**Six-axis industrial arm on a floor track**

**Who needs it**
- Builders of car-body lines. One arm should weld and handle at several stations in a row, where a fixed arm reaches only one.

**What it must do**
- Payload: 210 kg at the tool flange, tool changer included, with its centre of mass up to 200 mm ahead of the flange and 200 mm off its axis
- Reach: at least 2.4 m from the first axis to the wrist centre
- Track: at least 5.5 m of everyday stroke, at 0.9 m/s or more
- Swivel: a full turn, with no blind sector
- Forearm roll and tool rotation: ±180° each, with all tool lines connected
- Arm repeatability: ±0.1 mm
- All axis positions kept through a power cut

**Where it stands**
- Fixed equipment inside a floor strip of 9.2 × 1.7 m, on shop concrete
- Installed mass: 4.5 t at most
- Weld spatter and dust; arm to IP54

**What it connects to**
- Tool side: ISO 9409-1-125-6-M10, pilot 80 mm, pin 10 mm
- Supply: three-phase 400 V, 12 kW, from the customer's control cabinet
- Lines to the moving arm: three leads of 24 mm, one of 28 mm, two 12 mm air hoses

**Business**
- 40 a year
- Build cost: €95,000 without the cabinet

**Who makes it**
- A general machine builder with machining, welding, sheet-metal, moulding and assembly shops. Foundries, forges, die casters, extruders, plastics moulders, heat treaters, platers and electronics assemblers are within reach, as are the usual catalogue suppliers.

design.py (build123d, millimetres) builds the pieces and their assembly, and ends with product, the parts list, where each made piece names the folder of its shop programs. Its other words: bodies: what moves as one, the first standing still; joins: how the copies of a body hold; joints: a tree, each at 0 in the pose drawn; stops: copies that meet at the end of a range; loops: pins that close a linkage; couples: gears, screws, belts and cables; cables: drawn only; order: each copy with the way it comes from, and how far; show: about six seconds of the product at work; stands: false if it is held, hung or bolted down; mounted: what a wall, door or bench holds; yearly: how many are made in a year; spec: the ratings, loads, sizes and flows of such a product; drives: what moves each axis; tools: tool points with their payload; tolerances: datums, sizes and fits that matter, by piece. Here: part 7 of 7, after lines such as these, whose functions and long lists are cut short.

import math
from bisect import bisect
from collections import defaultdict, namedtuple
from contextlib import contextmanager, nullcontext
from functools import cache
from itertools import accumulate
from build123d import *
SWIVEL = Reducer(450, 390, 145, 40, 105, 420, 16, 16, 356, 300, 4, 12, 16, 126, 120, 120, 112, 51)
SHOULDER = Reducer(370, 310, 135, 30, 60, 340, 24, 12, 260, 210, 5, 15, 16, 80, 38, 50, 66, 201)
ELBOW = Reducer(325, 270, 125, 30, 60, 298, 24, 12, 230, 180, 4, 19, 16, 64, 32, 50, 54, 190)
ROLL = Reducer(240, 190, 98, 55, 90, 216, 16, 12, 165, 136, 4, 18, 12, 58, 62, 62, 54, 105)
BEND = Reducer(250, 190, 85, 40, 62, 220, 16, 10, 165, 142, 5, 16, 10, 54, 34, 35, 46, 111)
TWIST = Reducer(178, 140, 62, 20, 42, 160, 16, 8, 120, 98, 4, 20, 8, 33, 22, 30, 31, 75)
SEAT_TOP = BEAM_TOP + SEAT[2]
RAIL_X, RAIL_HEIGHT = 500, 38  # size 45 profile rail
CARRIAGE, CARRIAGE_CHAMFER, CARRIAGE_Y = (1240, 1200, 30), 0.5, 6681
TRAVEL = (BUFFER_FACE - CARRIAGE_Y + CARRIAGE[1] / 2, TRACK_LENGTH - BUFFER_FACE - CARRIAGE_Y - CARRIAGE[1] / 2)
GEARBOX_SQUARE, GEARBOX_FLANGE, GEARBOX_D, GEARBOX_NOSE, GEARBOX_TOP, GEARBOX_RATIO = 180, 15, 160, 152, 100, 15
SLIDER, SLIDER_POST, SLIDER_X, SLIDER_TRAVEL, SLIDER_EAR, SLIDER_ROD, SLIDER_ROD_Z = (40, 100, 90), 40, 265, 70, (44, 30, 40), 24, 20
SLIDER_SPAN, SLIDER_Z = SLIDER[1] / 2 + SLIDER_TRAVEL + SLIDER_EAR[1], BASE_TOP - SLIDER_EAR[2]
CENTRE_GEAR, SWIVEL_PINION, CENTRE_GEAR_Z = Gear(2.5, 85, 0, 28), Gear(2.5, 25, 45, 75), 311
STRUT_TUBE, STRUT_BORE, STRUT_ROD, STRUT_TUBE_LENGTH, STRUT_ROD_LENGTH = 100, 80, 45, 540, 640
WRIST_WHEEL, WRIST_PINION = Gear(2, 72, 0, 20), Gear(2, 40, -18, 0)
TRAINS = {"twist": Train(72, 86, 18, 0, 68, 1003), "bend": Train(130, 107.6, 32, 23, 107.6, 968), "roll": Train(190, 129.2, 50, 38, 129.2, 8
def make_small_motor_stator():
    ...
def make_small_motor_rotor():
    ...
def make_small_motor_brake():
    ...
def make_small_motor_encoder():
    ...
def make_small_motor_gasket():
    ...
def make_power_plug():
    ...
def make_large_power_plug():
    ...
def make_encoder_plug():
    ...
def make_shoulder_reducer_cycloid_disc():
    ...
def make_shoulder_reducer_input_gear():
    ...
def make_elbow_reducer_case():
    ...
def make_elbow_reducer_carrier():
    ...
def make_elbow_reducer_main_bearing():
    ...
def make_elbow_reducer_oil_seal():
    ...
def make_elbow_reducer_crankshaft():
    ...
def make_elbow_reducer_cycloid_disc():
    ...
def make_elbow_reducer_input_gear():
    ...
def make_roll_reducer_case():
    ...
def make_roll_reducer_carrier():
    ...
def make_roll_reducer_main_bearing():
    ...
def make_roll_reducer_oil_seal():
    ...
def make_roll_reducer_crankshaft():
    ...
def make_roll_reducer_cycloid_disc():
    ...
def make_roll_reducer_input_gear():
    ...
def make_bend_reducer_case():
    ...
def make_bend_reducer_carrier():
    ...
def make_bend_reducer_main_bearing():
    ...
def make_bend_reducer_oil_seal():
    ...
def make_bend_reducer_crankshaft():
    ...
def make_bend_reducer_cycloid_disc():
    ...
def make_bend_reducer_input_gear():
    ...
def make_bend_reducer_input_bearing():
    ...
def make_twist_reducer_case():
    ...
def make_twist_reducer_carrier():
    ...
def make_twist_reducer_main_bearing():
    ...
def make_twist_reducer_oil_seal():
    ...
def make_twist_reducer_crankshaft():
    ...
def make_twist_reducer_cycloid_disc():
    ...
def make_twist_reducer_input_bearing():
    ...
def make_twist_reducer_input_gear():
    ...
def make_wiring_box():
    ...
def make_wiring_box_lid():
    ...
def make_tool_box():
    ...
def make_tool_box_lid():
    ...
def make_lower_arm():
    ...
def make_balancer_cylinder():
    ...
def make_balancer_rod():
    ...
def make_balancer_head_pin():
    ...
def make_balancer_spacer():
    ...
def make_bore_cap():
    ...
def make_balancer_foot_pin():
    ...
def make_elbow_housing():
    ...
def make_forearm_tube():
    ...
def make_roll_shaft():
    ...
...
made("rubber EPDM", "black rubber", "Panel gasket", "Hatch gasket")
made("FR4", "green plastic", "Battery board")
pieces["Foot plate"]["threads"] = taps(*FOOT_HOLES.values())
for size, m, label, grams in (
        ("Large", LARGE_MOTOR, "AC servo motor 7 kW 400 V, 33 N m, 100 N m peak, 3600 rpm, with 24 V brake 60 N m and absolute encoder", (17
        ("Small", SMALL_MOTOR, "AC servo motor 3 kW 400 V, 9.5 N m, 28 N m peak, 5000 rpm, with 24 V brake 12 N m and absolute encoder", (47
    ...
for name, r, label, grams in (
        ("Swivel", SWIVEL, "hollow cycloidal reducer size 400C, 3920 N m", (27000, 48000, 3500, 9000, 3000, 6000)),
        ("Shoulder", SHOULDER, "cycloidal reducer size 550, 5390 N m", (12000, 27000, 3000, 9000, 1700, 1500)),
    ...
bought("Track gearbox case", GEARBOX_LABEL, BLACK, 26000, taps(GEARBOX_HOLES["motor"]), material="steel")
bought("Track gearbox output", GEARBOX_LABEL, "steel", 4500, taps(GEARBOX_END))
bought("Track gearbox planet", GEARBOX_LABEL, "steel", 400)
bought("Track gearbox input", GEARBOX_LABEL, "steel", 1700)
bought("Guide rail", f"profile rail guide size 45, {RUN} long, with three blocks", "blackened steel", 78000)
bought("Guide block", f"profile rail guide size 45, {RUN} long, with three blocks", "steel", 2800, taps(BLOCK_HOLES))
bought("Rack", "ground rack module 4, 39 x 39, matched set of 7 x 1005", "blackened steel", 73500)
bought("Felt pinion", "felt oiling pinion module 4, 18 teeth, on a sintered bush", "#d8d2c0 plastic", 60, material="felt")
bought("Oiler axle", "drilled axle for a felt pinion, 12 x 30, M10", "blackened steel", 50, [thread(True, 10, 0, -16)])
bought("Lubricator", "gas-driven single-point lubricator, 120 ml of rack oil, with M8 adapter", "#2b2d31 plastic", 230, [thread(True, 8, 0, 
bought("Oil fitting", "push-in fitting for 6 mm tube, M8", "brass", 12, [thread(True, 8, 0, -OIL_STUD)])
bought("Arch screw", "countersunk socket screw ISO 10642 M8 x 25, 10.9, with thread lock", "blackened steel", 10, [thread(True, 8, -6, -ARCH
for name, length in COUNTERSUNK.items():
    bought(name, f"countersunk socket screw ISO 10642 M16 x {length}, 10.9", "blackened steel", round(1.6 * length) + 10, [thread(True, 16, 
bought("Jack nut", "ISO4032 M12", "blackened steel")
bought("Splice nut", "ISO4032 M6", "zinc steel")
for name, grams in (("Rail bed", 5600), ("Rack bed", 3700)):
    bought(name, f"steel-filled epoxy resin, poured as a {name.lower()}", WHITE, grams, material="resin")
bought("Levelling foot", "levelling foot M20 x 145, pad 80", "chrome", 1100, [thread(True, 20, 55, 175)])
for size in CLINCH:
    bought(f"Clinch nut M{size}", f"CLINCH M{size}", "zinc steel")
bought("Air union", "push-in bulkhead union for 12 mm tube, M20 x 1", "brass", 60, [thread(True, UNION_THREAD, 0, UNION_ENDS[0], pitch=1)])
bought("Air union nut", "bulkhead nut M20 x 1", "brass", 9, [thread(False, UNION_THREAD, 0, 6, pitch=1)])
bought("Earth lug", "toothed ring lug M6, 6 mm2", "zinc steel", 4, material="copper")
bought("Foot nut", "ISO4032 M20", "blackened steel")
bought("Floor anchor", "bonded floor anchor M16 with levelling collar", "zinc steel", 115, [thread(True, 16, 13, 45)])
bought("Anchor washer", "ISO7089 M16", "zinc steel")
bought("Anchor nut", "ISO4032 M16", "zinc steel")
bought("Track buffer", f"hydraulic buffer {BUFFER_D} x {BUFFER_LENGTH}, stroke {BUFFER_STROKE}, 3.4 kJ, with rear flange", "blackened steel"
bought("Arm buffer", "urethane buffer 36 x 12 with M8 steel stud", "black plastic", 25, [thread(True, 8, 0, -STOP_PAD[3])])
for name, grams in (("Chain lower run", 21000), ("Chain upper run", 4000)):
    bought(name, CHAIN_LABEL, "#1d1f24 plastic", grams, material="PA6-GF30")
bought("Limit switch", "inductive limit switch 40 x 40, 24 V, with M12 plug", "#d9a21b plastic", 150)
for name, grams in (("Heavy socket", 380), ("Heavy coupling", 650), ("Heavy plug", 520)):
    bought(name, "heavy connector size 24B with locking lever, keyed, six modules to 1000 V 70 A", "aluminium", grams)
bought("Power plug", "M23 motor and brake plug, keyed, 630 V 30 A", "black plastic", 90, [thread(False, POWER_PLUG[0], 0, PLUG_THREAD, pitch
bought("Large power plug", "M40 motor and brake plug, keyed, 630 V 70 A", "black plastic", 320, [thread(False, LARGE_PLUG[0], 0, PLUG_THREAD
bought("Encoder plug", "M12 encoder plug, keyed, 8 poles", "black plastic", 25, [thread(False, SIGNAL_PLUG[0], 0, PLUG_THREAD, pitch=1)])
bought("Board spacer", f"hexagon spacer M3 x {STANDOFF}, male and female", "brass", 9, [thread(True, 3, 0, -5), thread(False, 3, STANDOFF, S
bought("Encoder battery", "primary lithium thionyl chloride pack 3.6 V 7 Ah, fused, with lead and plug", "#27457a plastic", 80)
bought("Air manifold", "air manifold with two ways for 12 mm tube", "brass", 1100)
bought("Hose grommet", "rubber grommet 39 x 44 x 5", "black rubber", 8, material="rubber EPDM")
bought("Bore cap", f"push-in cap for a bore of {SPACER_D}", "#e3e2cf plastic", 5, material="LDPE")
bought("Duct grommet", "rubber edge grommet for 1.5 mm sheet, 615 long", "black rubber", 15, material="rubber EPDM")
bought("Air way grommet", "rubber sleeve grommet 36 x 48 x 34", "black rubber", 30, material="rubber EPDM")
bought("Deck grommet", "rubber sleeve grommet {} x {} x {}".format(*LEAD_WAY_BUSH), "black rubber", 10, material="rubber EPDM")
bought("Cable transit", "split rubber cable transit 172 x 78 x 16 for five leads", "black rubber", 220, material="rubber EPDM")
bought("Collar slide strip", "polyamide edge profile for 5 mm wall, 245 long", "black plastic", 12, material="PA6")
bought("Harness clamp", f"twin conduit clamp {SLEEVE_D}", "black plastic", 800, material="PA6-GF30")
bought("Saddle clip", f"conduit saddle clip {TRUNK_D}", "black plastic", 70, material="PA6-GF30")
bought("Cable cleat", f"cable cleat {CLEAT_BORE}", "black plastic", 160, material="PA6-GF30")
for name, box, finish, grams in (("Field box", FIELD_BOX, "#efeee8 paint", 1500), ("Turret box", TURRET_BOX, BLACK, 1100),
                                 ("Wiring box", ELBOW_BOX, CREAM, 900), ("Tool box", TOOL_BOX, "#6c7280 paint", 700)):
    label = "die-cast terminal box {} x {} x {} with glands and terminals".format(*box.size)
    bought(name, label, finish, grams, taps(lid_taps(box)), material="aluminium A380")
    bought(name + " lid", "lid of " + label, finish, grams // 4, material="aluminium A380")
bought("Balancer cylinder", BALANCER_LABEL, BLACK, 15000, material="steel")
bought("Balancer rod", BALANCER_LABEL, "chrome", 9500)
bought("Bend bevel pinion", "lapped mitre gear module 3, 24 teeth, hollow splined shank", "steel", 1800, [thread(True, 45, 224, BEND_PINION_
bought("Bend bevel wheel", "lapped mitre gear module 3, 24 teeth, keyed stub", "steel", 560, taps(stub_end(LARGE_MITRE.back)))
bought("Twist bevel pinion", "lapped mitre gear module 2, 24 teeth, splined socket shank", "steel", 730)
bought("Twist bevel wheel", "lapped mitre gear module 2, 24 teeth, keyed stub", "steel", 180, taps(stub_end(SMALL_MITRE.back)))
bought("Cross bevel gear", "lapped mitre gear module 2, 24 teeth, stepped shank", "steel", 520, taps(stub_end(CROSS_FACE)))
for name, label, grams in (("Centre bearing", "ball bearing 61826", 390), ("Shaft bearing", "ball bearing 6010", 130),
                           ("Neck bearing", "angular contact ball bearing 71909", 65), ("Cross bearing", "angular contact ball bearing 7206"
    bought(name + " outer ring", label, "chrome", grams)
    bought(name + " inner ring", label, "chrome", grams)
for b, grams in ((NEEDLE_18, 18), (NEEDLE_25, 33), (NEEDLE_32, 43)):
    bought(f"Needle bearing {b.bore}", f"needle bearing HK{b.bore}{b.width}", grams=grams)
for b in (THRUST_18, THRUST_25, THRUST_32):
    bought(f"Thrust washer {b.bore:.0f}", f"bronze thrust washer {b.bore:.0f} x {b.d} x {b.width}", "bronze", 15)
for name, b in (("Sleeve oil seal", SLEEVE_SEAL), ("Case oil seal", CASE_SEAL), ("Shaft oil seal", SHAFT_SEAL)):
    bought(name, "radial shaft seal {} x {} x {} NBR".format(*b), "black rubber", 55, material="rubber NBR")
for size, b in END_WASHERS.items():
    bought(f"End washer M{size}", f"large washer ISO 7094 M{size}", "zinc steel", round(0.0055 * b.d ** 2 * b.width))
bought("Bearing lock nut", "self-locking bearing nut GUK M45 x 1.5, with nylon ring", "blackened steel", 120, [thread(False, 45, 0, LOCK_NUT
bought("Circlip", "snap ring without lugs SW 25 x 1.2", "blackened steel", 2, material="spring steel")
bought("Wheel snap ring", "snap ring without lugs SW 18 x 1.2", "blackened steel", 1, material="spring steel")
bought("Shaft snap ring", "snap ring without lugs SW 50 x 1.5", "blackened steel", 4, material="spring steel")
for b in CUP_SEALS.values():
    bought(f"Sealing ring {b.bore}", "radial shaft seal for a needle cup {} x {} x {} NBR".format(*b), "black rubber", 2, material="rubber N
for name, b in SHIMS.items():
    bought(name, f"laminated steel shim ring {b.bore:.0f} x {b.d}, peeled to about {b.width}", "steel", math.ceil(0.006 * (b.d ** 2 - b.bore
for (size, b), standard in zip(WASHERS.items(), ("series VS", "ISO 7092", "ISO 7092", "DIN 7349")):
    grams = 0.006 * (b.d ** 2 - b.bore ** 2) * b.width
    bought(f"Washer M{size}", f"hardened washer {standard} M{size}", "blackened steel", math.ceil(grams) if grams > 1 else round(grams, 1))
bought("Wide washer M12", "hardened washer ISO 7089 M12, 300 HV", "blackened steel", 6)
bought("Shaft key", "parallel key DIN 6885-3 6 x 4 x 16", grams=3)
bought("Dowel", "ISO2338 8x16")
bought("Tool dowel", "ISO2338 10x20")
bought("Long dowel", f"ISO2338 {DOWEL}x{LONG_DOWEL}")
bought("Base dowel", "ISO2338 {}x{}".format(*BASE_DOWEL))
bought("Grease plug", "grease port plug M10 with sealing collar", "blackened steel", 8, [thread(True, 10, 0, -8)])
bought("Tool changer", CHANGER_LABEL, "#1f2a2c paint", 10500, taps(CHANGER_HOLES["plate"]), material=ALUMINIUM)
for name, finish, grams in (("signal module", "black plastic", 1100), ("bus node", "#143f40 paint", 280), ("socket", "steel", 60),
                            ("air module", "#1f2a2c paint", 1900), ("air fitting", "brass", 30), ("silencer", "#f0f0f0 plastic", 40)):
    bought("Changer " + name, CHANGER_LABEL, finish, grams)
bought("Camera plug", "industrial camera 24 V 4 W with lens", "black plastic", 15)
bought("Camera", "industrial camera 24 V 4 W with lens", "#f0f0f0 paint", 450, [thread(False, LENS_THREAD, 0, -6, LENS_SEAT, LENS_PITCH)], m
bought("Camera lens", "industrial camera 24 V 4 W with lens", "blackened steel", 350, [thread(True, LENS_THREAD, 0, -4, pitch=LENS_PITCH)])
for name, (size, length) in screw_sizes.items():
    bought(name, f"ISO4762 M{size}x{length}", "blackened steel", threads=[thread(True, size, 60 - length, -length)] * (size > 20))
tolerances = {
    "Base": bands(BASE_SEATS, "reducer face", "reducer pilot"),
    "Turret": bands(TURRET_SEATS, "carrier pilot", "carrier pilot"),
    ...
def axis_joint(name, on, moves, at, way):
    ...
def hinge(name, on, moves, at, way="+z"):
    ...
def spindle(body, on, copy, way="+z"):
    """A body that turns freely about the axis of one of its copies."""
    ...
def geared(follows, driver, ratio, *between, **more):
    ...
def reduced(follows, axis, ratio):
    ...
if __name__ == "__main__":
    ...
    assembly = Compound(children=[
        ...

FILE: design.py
        *[at * make_shoulder_reducer_cycloid_disc() for at in places["Shoulder reducer cycloid disc"]],  # Shoulder reducer cycloid disc
        *[at * make_shoulder_reducer_input_gear() for at in places["Shoulder reducer input gear"]],  # Shoulder reducer input gear
        *[at * make_o_ring_310() for at in places["O-ring 310"]],  # O-ring 310
        *[at * make_balancer_foot_pin() for at in places["Balancer foot pin"]],  # Balancer foot pin
        *[at * make_lower_arm() for at in places["Lower arm"]],  # Lower arm
        *[at * make_balancer_cylinder() for at in places["Balancer cylinder"]],  # Balancer cylinder
        *[at * make_balancer_rod() for at in places["Balancer rod"]],  # Balancer rod
        *[at * make_balancer_head_pin() for at in places["Balancer head pin"]],  # Balancer head pin
        *[at * make_balancer_spacer() for at in places["Balancer spacer"]],  # Balancer spacer
        *[at * make_bore_cap() for at in places["Bore cap"]],  # Bore cap
        *[at * make_end_washer_m16() for at in places["End washer M16"]],  # End washer M16
        *[at * make_elbow_housing() for at in places["Elbow housing"]],  # Elbow housing
        *[at * make_elbow_reducer_case() for at in places["Elbow reducer case"]],  # Elbow reducer case
        *[at * make_elbow_reducer_main_bearing() for at in places["Elbow reducer main bearing"]],  # Elbow reducer main bearing
        *[at * make_elbow_reducer_oil_seal() for at in places["Elbow reducer oil seal"]],  # Elbow reducer oil seal
        *[at * make_elbow_reducer_carrier() for at in places["Elbow reducer carrier"]],  # Elbow reducer carrier
        *[at * make_elbow_reducer_crankshaft() for at in places["Elbow reducer crankshaft"]],  # Elbow reducer crankshaft
        *[at * make_elbow_reducer_cycloid_disc() for at in places["Elbow reducer cycloid disc"]],  # Elbow reducer cycloid disc
        *[at * make_elbow_reducer_input_gear() for at in places["Elbow reducer input gear"]],  # Elbow reducer input gear
        *[at * make_o_ring_270() for at in places["O-ring 270"]],  # O-ring 270
        *[at * make_needle_bearing_18() for at in places["Needle bearing 18"]],  # Needle bearing 18
        *[at * make_thrust_washer_18() for at in places["Thrust washer 18"]],  # Thrust washer 18
        *[at * make_twist_shaft() for at in places["Twist shaft"]],  # Twist shaft
        *[at * make_wheel_snap_ring() for at in places["Wheel snap ring"]],  # Wheel snap ring
        *[at * make_shaft_snap_ring() for at in places["Shaft snap ring"]],  # Shaft snap ring
        *[at * make_shaft_key() for at in places["Shaft key"]],  # Shaft key
        *[at * make_twist_wheel() for at in places["Twist wheel"]],  # Twist wheel
        *[at * make_bend_shaft() for at in places["Bend shaft"]],  # Bend shaft
        *[at * make_sealing_ring_18() for at in places["Sealing ring 18"]],  # Sealing ring 18
        *[at * make_bend_wheel() for at in places["Bend wheel"]],  # Bend wheel
        *[at * make_thrust_washer_32() for at in places["Thrust washer 32"]],  # Thrust washer 32
        *[at * make_roll_shaft() for at in places["Roll shaft"]],  # Roll shaft
        *[at * make_needle_bearing_32() for at in places["Needle bearing 32"]],  # Needle bearing 32
        *[at * make_sealing_ring_32() for at in places["Sealing ring 32"]],  # Sealing ring 32
        *[at * make_roll_wheel() for at in places["Roll wheel"]],  # Roll wheel
        *[at * make_wheel_shim() for at in places["Wheel shim"]],  # Wheel shim
        *[at * make_forearm_tube() for at in places["Forearm tube"]],  # Forearm tube
        *[at * make_shaft_oil_seal() for at in places["Shaft oil seal"]],  # Shaft oil seal
        *[at * make_shaft_bearing_outer_ring() for at in places["Shaft bearing outer ring"]],  # Shaft bearing outer ring
        *[at * make_shaft_bearing_inner_ring() for at in places["Shaft bearing inner ring"]],  # Shaft bearing inner ring
        *[at * make_small_motor_gasket() for at in places["Small motor gasket"]],  # Small motor gasket
        *[at * make_small_motor_stator() for at in places["Small motor stator"]],  # Small motor stator
        *[at * make_small_motor_rotor() for at in places["Small motor rotor"]],  # Small motor rotor
        *[at * make_small_motor_brake() for at in places["Small motor brake"]],  # Small motor brake
        *[at * make_small_motor_encoder() for at in places["Small motor encoder"]],  # Small motor encoder
        *[at * make_twist_pinion() for at in places["Twist pinion"]],  # Twist pinion
        *[at * make_end_washer_m8() for at in places["End washer M8"]],  # End washer M8
        *[at * make_bend_pinion() for at in places["Bend pinion"]],  # Bend pinion
        *[at * make_roll_pinion() for at in places["Roll pinion"]],  # Roll pinion
        *[at * make_bending_housing() for at in places["Bending housing"]],  # Bending housing
        *[at * make_bend_reducer_case() for at in places["Bend reducer case"]],  # Bend reducer case
        *[at * make_bend_reducer_main_bearing() for at in places["Bend reducer main bearing"]],  # Bend reducer main bearing
        *[at * make_bend_reducer_oil_seal() for at in places["Bend reducer oil seal"]],  # Bend reducer oil seal
        *[at * make_bend_reducer_carrier() for at in places["Bend reducer carrier"]],  # Bend reducer carrier
        *[at * make_bend_reducer_crankshaft() for at in places["Bend reducer crankshaft"]],  # Bend reducer crankshaft
        *[at * make_bend_reducer_cycloid_disc() for at in places["Bend reducer cycloid disc"]],  # Bend reducer cycloid disc
        *[at * make_bend_reducer_input_gear() for at in places["Bend reducer input gear"]],  # Bend reducer input gear
        *[at * make_bend_reducer_input_bearing() for at in places["Bend reducer input bearing"]],  # Bend reducer input bearing
        *[at * make_o_ring_190() for at in places["O-ring 190"]],  # O-ring 190
        *[at * make_stub_shim() for at in places["Stub shim"]],  # Stub shim
        *[at * make_bend_bevel_wheel() for at in places["Bend bevel wheel"]],  # Bend bevel wheel
        *[at * make_wrist_cap() for at in places["Wrist cap"]],  # Wrist cap
        *[at * make_wrist_body() for at in places["Wrist body"]],  # Wrist body
        *[at * make_seal_wear_ring() for at in places["Seal wear ring"]],  # Seal wear ring
        *[at * make_washer_m6() for at in places["Washer M6"]],  # Washer M6
        *[at * make_washer_m10() for at in places["Washer M10"]],  # Washer M10
        *[at * make_cartridge_shim() for at in places["Cartridge shim"]],  # Cartridge shim
        *[at * make_bend_bevel_pinion() for at in places["Bend bevel pinion"]],  # Bend bevel pinion
        *[at * make_needle_bearing_25() for at in places["Needle bearing 25"]],  # Needle bearing 25
        *[at * make_bevel_cartridge() for at in places["Bevel cartridge"]],  # Bevel cartridge
        *[at * make_neck_bearing_outer_ring() for at in places["Neck bearing outer ring"]],  # Neck bearing outer ring
        *[at * make_neck_bearing_inner_ring() for at in places["Neck bearing inner ring"]],  # Neck bearing inner ring
        *[at * make_neck_spacer() for at in places["Neck spacer"]],  # Neck spacer
        *[at * make_bearing_lock_nut() for at in places["Bearing lock nut"]],  # Bearing lock nut
        *[at * make_twist_bevel_pinion() for at in places["Twist bevel pinion"]],  # Twist bevel pinion
        *[at * make_thrust_washer_25() for at in places["Thrust washer 25"]],  # Thrust washer 25
        *[at * make_circlip() for at in places["Circlip"]],  # Circlip

        *[at * make_cross_bevel_gear() for at in places["Cross bevel gear"]],  # Cross bevel gear
        *[at * make_cross_shim() for at in places["Cross shim"]],  # Cross shim
        *[at * make_cross_bearing_outer_ring() for at in places["Cross bearing outer ring"]],  # Cross bearing outer ring
        *[at * make_cross_bearing_inner_ring() for at in places["Cross bearing inner ring"]],  # Cross bearing inner ring
        *[at * make_bearing_retainer() for at in places["Bearing retainer"]],  # Bearing retainer
        *[at * make_twist_reducer_case() for at in places["Twist reducer case"]],  # Twist reducer case
        *[at * make_twist_reducer_main_bearing() for at in places["Twist reducer main bearing"]],  # Twist reducer main bearing
        *[at * make_twist_reducer_oil_seal() for at in places["Twist reducer oil seal"]],  # Twist reducer oil seal
        *[at * make_twist_reducer_carrier() for at in places["Twist reducer carrier"]],  # Twist reducer carrier
        *[at * make_twist_reducer_crankshaft() for at in places["Twist reducer crankshaft"]],  # Twist reducer crankshaft
        *[at * make_twist_reducer_cycloid_disc() for at in places["Twist reducer cycloid disc"]],  # Twist reducer cycloid disc
        *[at * make_twist_reducer_input_gear() for at in places["Twist reducer input gear"]],  # Twist reducer input gear
        *[at * make_twist_reducer_input_bearing() for at in places["Twist reducer input bearing"]],  # Twist reducer input bearing
        *[at * make_o_ring_140() for at in places["O-ring 140"]],  # O-ring 140
        *[at * make_twist_bevel_wheel() for at in places["Twist bevel wheel"]],  # Twist bevel wheel
        *[at * make_spur_case() for at in places["Spur case"]],  # Spur case
        *[at * make_case_oil_seal() for at in places["Case oil seal"]],  # Case oil seal
        *[at * make_cross_spur_gear() for at in places["Cross spur gear"]],  # Cross spur gear
        *[at * make_spur_cover() for at in places["Spur cover"]],  # Spur cover
        *[at * make_tool_flange() for at in places["Tool flange"]],  # Tool flange
        *[at * make_roll_reducer_case() for at in places["Roll reducer case"]],  # Roll reducer case
        *[at * make_roll_reducer_main_bearing() for at in places["Roll reducer main bearing"]],  # Roll reducer main bearing
        *[at * make_roll_reducer_oil_seal() for at in places["Roll reducer oil seal"]],  # Roll reducer oil seal
        *[at * make_roll_reducer_carrier() for at in places["Roll reducer carrier"]],  # Roll reducer carrier
        *[at * make_roll_reducer_crankshaft() for at in places["Roll reducer crankshaft"]],  # Roll reducer crankshaft
        *[at * make_roll_reducer_cycloid_disc() for at in places["Roll reducer cycloid disc"]],  # Roll reducer cycloid disc
        *[at * make_roll_reducer_input_gear() for at in places["Roll reducer input gear"]],  # Roll reducer input gear
        *[at * make_washer_m12() for at in places["Washer M12"]],  # Washer M12
        *[at * make_wide_washer_m12() for at in places["Wide washer M12"]],  # Wide washer M12
        *[at * make_large_power_plug() for at in places["Large power plug"]],  # Large power plug
        *[at * make_encoder_plug() for at in places["Encoder plug"]],  # Encoder plug
        *[at * make_power_plug() for at in places["Power plug"]],  # Power plug
        *[at * make_wiring_box_plate() for at in places["Wiring box plate"]],  # Wiring box plate
        *[at * make_wiring_box() for at in places["Wiring box"]],  # Wiring box
        *[at * make_wiring_box_lid() for at in places["Wiring box lid"]],  # Wiring box lid
        *[at * make_cable_drum_half() for at in places["Cable drum half"]],  # Cable drum half
        *[at * make_collar_strap() for at in places["Collar strap"]],  # Collar strap
        *[at * make_cable_collar_half() for at in places["Cable collar half"]],  # Cable collar half
        *[at * make_collar_slide_strip() for at in places["Collar slide strip"]],  # Collar slide strip
        *[at * make_hose_grommet() for at in places["Hose grommet"]],  # Hose grommet
        *[at * make_hose_arch() for at in places["Hose arch"]],  # Hose arch
        *[at * make_tool_dowel() for at in places["Tool dowel"]],  # Tool dowel
        *[at * make_tool_spacer() for at in places["Tool spacer"]],  # Tool spacer
        *[at * make_tool_changer() for at in places["Tool changer"]],  # Tool changer
        *[at * make_changer_signal_module() for at in places["Changer signal module"]],  # Changer signal module
        *[at * make_changer_bus_node() for at in places["Changer bus node"]],  # Changer bus node
        *[at * make_changer_socket() for at in places["Changer socket"]],  # Changer socket
        *[at * make_changer_air_module() for at in places["Changer air module"]],  # Changer air module
        *[at * make_changer_air_fitting() for at in places["Changer air fitting"]],  # Changer air fitting
        *[at * make_changer_silencer() for at in places["Changer silencer"]],  # Changer silencer
        *[at * make_tool_plate() for at in places["Tool plate"]],  # Tool plate
        *[at * make_tool_box() for at in places["Tool box"]],  # Tool box
        *[at * make_tool_box_lid() for at in places["Tool box lid"]],  # Tool box lid
        *[at * make_camera() for at in places["Camera"]],  # Camera
        *[at * make_camera_lens() for at in places["Camera lens"]],  # Camera lens
        *[at * make_camera_plug() for at in places["Camera plug"]],  # Camera plug
        *[at * make_cap_screw(3, 6) for at in places["Cap screw M3x6"]],  # Cap screw M3x6
        *[at * make_cap_screw(4, 10) for at in places["Cap screw M4x10, thread lock"]],  # Cap screw M4x10, thread lock
        *[at * make_cap_screw(4, 12) for at in places["Cap screw M4x12, thread lock"]],  # Cap screw M4x12, thread lock
        *[at * make_cap_screw(4, 35) for at in places["Cap screw M4x35"]],  # Cap screw M4x35
        *[at * make_cap_screw(6, 10) for at in places["Cap screw M6x10, thread lock"]],  # Cap screw M6x10, thread lock
        *[at * make_cap_screw(6, 12) for at in places["Cap screw M6x12, thread lock"]],  # Cap screw M6x12, thread lock
        *[at * make_cap_screw(6, 16) for at in places["Cap screw M6x16, thread lock"]],  # Cap screw M6x16, thread lock
        *[at * make_cap_screw(6, 20) for at in places["Cap screw M6x20, thread lock"]],  # Cap screw M6x20, thread lock
        *[at * make_cap_screw(6, 25) for at in places["Cap screw M6x25, thread lock"]],  # Cap screw M6x25, thread lock
        *[at * make_cap_screw(6, 35) for at in places["Cap screw M6x35"]],  # Cap screw M6x35
        *[at * make_cap_screw(6, 45) for at in places["Cap screw M6x45"]],  # Cap screw M6x45
        *[at * make_cap_screw(6, 50) for at in places["Cap screw M6x50"]],  # Cap screw M6x50
        *[at * make_cap_screw(8, 16) for at in places["Cap screw M8x16, thread lock"]],  # Cap screw M8x16, thread lock
        *[at * make_cap_screw(8, 20) for at in places["Cap screw M8x20, thread lock"]],  # Cap screw M8x20, thread lock
        *[at * make_cap_screw(8, 25) for at in places["Cap screw M8x25, thread lock"]],  # Cap screw M8x25, thread lock
        *[at * make_cap_screw(8, 35) for at in places["Cap screw M8x35"]],  # Cap screw M8x35
        *[at * make_cap_screw(8, 50) for at in places["Cap screw M8x50"]],  # Cap screw M8x50
        *[at * make_cap_screw(10, 30) for at in places["Cap screw M10x30"]],  # Cap screw M10x30
        *[at * make_cap_screw(10, 65) for at in places["Cap screw M10x65"]],  # Cap screw M10x65
        *[at * make_cap_screw(10, 75) for at in places["Cap screw M10x75"]],  # Cap screw M10x75
        *[at * make_cap_screw(10, 100) for at in places["Cap screw M10x100"]],  # Cap screw M10x100
        *[at * make_cap_screw(12, 25) for at in places["Cap screw M12x25, thread lock"]],  # Cap screw M12x25, thread lock
        *[at * make_cap_screw(12, 30) for at in places["Cap screw M12x30"]],  # Cap screw M12x30
        *[at * make_cap_screw(12, 35) for at in places["Cap screw M12x35"]],  # Cap screw M12x35
        *[at * make_cap_screw(12, 40) for at in places["Cap screw M12x40"]],  # Cap screw M12x40
        *[at * make_cap_screw(12, 40) for at in places["Cap screw M12x40, thread lock"]],  # Cap screw M12x40, thread lock
        *[at * make_cap_screw(12, 45) for at in places["Cap screw M12x45"]],  # Cap screw M12x45
        *[at * make_cap_screw(12, 45) for at in places["Cap screw M12x45, thread lock"]],  # Cap screw M12x45, thread lock
        *[at * make_cap_screw(12, 50) for at in places["Cap screw M12x50"]],  # Cap screw M12x50
        *[at * make_cap_screw(12, 70) for at in places["Cap screw M12x70"]],  # Cap screw M12x70
        *[at * make_cap_screw(16, 55) for at in places["Cap screw M16x55"]],  # Cap screw M16x55
        *[at * make_cap_screw(16, 65) for at in places["Cap screw M16x65"]],  # Cap screw M16x65
        *[at * make_cap_screw(16, 90) for at in places["Cap screw M16x90"]],  # Cap screw M16x90
        *[at * make_cap_screw(16, 160) for at in places["Cap screw M16x160"]],  # Cap screw M16x160
        *[at * make_cap_screw(20, 40) for at in places["Cap screw M20x40"]],  # Cap screw M20x40
        *[at * make_cap_screw(20, 80) for at in places["Cap screw M20x80"]],  # Cap screw M20x80
        *[at * make_cap_screw(24, 300) for at in places["Cap screw M24x300, thread lock"]],  # Cap screw M24x300, thread lock
    ])

product = {
    "name": "Six-axis industrial robot arm on a linear floor track",
    "yearly": 40,  # arms on this track

    "pieces": pieces,
    "bodies": bodies,
    "joins": joins,
    "joints": [
        {"name": "track", "type": "slide", "on": "frame", "moves": "carriage", "at": [RAIL_X, CARRIAGE_Y, SEAT_TOP + RAIL_HEIGHT / 2], "axis": [0, 1, 0], "range": TRAVEL},
        axis_joint("swivel", "carriage", "turret", SWIVEL_AT, "+z"),
        axis_joint("shoulder", "turret", "lower arm", SHOULDER_AT, "+z"),
        axis_joint("elbow", "lower arm", "forearm", ELBOW_AT, "+z"),
        axis_joint("roll", "forearm", "wrist", ROLL_AT, "+z"),
        axis_joint("bend", "wrist", "hand", BEND_AT, "+z"),
        axis_joint("twist", "hand", "flange", TWIST_AT, "+z"),
        {"name": "swivel stop", "type": "slide", "on": "carriage", "moves": "swivel stop", "at": spot(BASE, -SLIDER_X, 0, SLIDER_Z + SLIDER_ROD_Z), "axis": [0, 1, 0],
         "range": [-SLIDER_TRAVEL, SLIDER_TRAVEL]},
        hinge("balancer head", "lower arm", "balancer cylinder", STRUT, "+y"),
        {"name": "balancer stroke", "type": "slide", "on": "balancer cylinder", "moves": "balancer rod", "at": spot(STRUT, 0, 0, -STRUT_TUBE_LENGTH), "axis": toward(STRUT), "range": [-20, 180]},
        spindle("track pinion", "carriage", "Track gearbox output-1"),
        spindle("felt pinion", "carriage", "Felt pinion-1"),
        spindle("track rotor", "carriage", motors["track"][1], "-z"),
        spindle("centre gear", "turret", "Centre gear-1"),
        spindle("swivel rotor", "turret", motors["swivel"][1], "-z"),
        spindle("shoulder rotor", "turret", motors["shoulder"][1]),
        spindle("elbow rotor", "forearm", motors["elbow"][1]),
        spindle("roll shaft", "forearm", "Roll wheel-1"),
        spindle("bend shaft", "wrist", "Bend bevel pinion-1", "-z"),
        spindle("twist shaft", "wrist", "Twist bevel pinion-1", "-z"),
        *[spindle(axis + " rotor", "forearm", motors[axis][1]) for axis in TRAINS],
        spindle("bend input", "hand", "Bend reducer input gear-1"),
        spindle("first cross shaft", "wrist", "Cross bevel gear-1"),
        spindle("second cross shaft", "hand", "Cross bevel gear-2"),
        spindle("twist input", "hand", "Twist reducer input gear-1")],
    "stops": [{"joint": "track", "at": TRAVEL[0], "between": ["Carriage plate-1", "Track buffer-1"]},
              {"joint": "track", "at": TRAVEL[1], "between": ["Carriage plate-1", "Track buffer-2"]},
              *[{"joint": "swivel stop", "at": end, "between": ["Swivel stop-1", "Base-1"]} for end in (-SLIDER_TRAVEL, SLIDER_TRAVEL)]],
    "loops": [{"between": ["balancer rod", "turret"], "at": list(FOOT_AT), "axis": toward(ARM, "+y")}],
    # The wrist is a differential: motor 5 also turns with axis 4, and motor 6 with axes 4 and 5. Each ratio is listed with the axes before it at rest
    "couples": [
        geared("track pinion", "track", -math.degrees(1 / PINION_RADIUS), "Track pinion-1", "Rack-1"),
        geared("track rotor", "track pinion", GEARBOX_RATIO, "Track gearbox input-1", "Track gearbox output-1", unit=True),
        geared("felt pinion", "track", -math.degrees(1 / FELT_RADIUS), "Felt pinion-1", "Rack-1"),
        reduced("centre gear", "swivel", SWIVEL.ratio),
        geared("swivel rotor", "centre gear", -CENTRE_GEAR.teeth / SWIVEL_PINION.teeth, "Swivel pinion-1", "Centre gear-1"),
        reduced("shoulder rotor", "shoulder", SHOULDER.ratio),
        reduced("elbow rotor", "elbow", -ELBOW.ratio),
        reduced("roll shaft", "roll", ROLL.ratio),
        reduced("bend input", "bend", -BEND.ratio - 1),  # counted from the case, which turns with the hand
        geared("bend shaft", "bend input", -BEND.ratio / (BEND.ratio + 1), "Bend bevel pinion-1", "Bend bevel wheel-1"),
        reduced("twist input", "twist", TWIST.ratio),
        geared("second cross shaft", "twist input", -1, "Cross bevel gear-2", "Twist bevel wheel-1"),
        geared("first cross shaft", "second cross shaft", -1, "Cross spur gear-1", "Cross spur gear-2"),
        geared("twist shaft", "first cross shaft", 1, "Twist bevel pinion-1", "Cross bevel gear-1"),
        *[geared(axis + " rotor", axis + " shaft", -WRIST_WHEEL.teeth / WRIST_PINION.teeth, f"{axis.capitalize()} pinion-1", f"{axis.capitalize()} wheel-1") for axis in TRAINS]],
    # The balancer takes up to 7800 N m off the shoulder's drive. Motor 6 turns with roll as well as with bend; "with" names one axis
    "drives": [{"joint": axis, "by": motors[axis][:2], "rated": rated, "peak": peak, "speed": speed, "brake": True, **more} for axis, rated, peak, speed, more in (
        ("track", 8900, 13000, 1000, {}), ("swivel", 3920, 9800, 115, {}), ("shoulder", 5390, 13475, 105, {}), ("elbow", 4900, 12250, 113, {}),
        ("roll", 1400, 3675, 140, {}), ("bend", 1450, 4000, 133, {"with": "roll"}), ("twist", 784, 1960, 200, {"with": "bend"}))],
    "tools": [{"on": "Tool flange-1", "at": spot(TOOL), "payload_kg": 210}],
    # Supply rails, all from the controller's cabinet, which is left out with its drivers, contactors and stop button:
    #   400 V three-phase, 32 A, through a breaker and two contactors that the stop button and the fence gate open, to seven servo drivers
    #   24 V, 8 A brake supply, one switched output an axis, cut with the contactors
    #   5 V, 2 A encoder supply; 3.6 V, under 1 mA, from the battery and its board in the base keeps the turns of all seven axes counted
#   nothing but the cell feeds the encoders' battery inputs, so they report a low, unplugged or fused battery to the controller at 3.1 V
    #   24 V, 4 A for limit switches, tool changer and camera; air at 4.9 bar at most
    #   protective earth: a core in each power lead to its motor, and a lug of its own on the track and on the base
    # Modules in the heavy connectors (two contacts of 70 A, three of 40 A, twelve of 10 A or 25 of 4 A each), beside the frame's earth:
    #   lead 1: three of 70 A, one of 10 A for the brakes; lead 2: three of 4 A, one of 10 A; lead 3: two of 70 A, three of 40 A, one of 10 A
    #   the large motors have M40 plugs of 70 A, the small ones M23 plugs of 30 A
    # Loads, their drivers and their cables:
    #   motors and brakes 1, 2 (15 A, 45 A peak, 4 mm2): drivers 1, 2 - lead 1 - base plug - turret box - power plugs
    #   motors and brakes 3 (15 A, 45 A peak, 4 mm2) and 4 to 6 (7 A, 20 A peak, 1.5 mm2): drivers 3 to 6 - lead 3 - base plug - sleeve - wiring box - power plugs
    #   encoders 1 to 6: serial inputs 1 to 6 - lead 2 - base plug, joined by the battery board's lead - turret box or wiring box - encoder plugs
    #   track motor, brake and encoder (15 A, 45 A peak, 4 mm2): driver 7 - lead 4 - field box, joined by the battery board's track lead - its two plugs
    #   limit switches: two safety inputs - lead 4 - field box - teal leads
    #   tool changer, camera and air: field bus and valves - lead 2 and two hoses - sleeve - wiring box - tool hose - tool box - modules
    "cables": cables,
    "order": order,
    "show": [{"move": {"track": -2000, "swivel": -62, "shoulder": 19, "elbow": -13, "bend": -6}, "seconds": 2.4},
             {"move": {"shoulder": 55, "elbow": -5, "bend": -50, "twist": 90}, "seconds": 1},
             {"move": {"track": -3200}, "seconds": 1.6, "steady": True},
             {"move": {"swivel": -120, "shoulder": 20, "elbow": -30, "roll": 90, "bend": -60, "twist": -90}, "seconds": 1.3}],
    "tolerances": tolerances,
    "stands": False,
    "mounted": anchors,
    "spec": {"grams": 3700000, "volts": 400, "watts": 12000, "ip": 54},
}
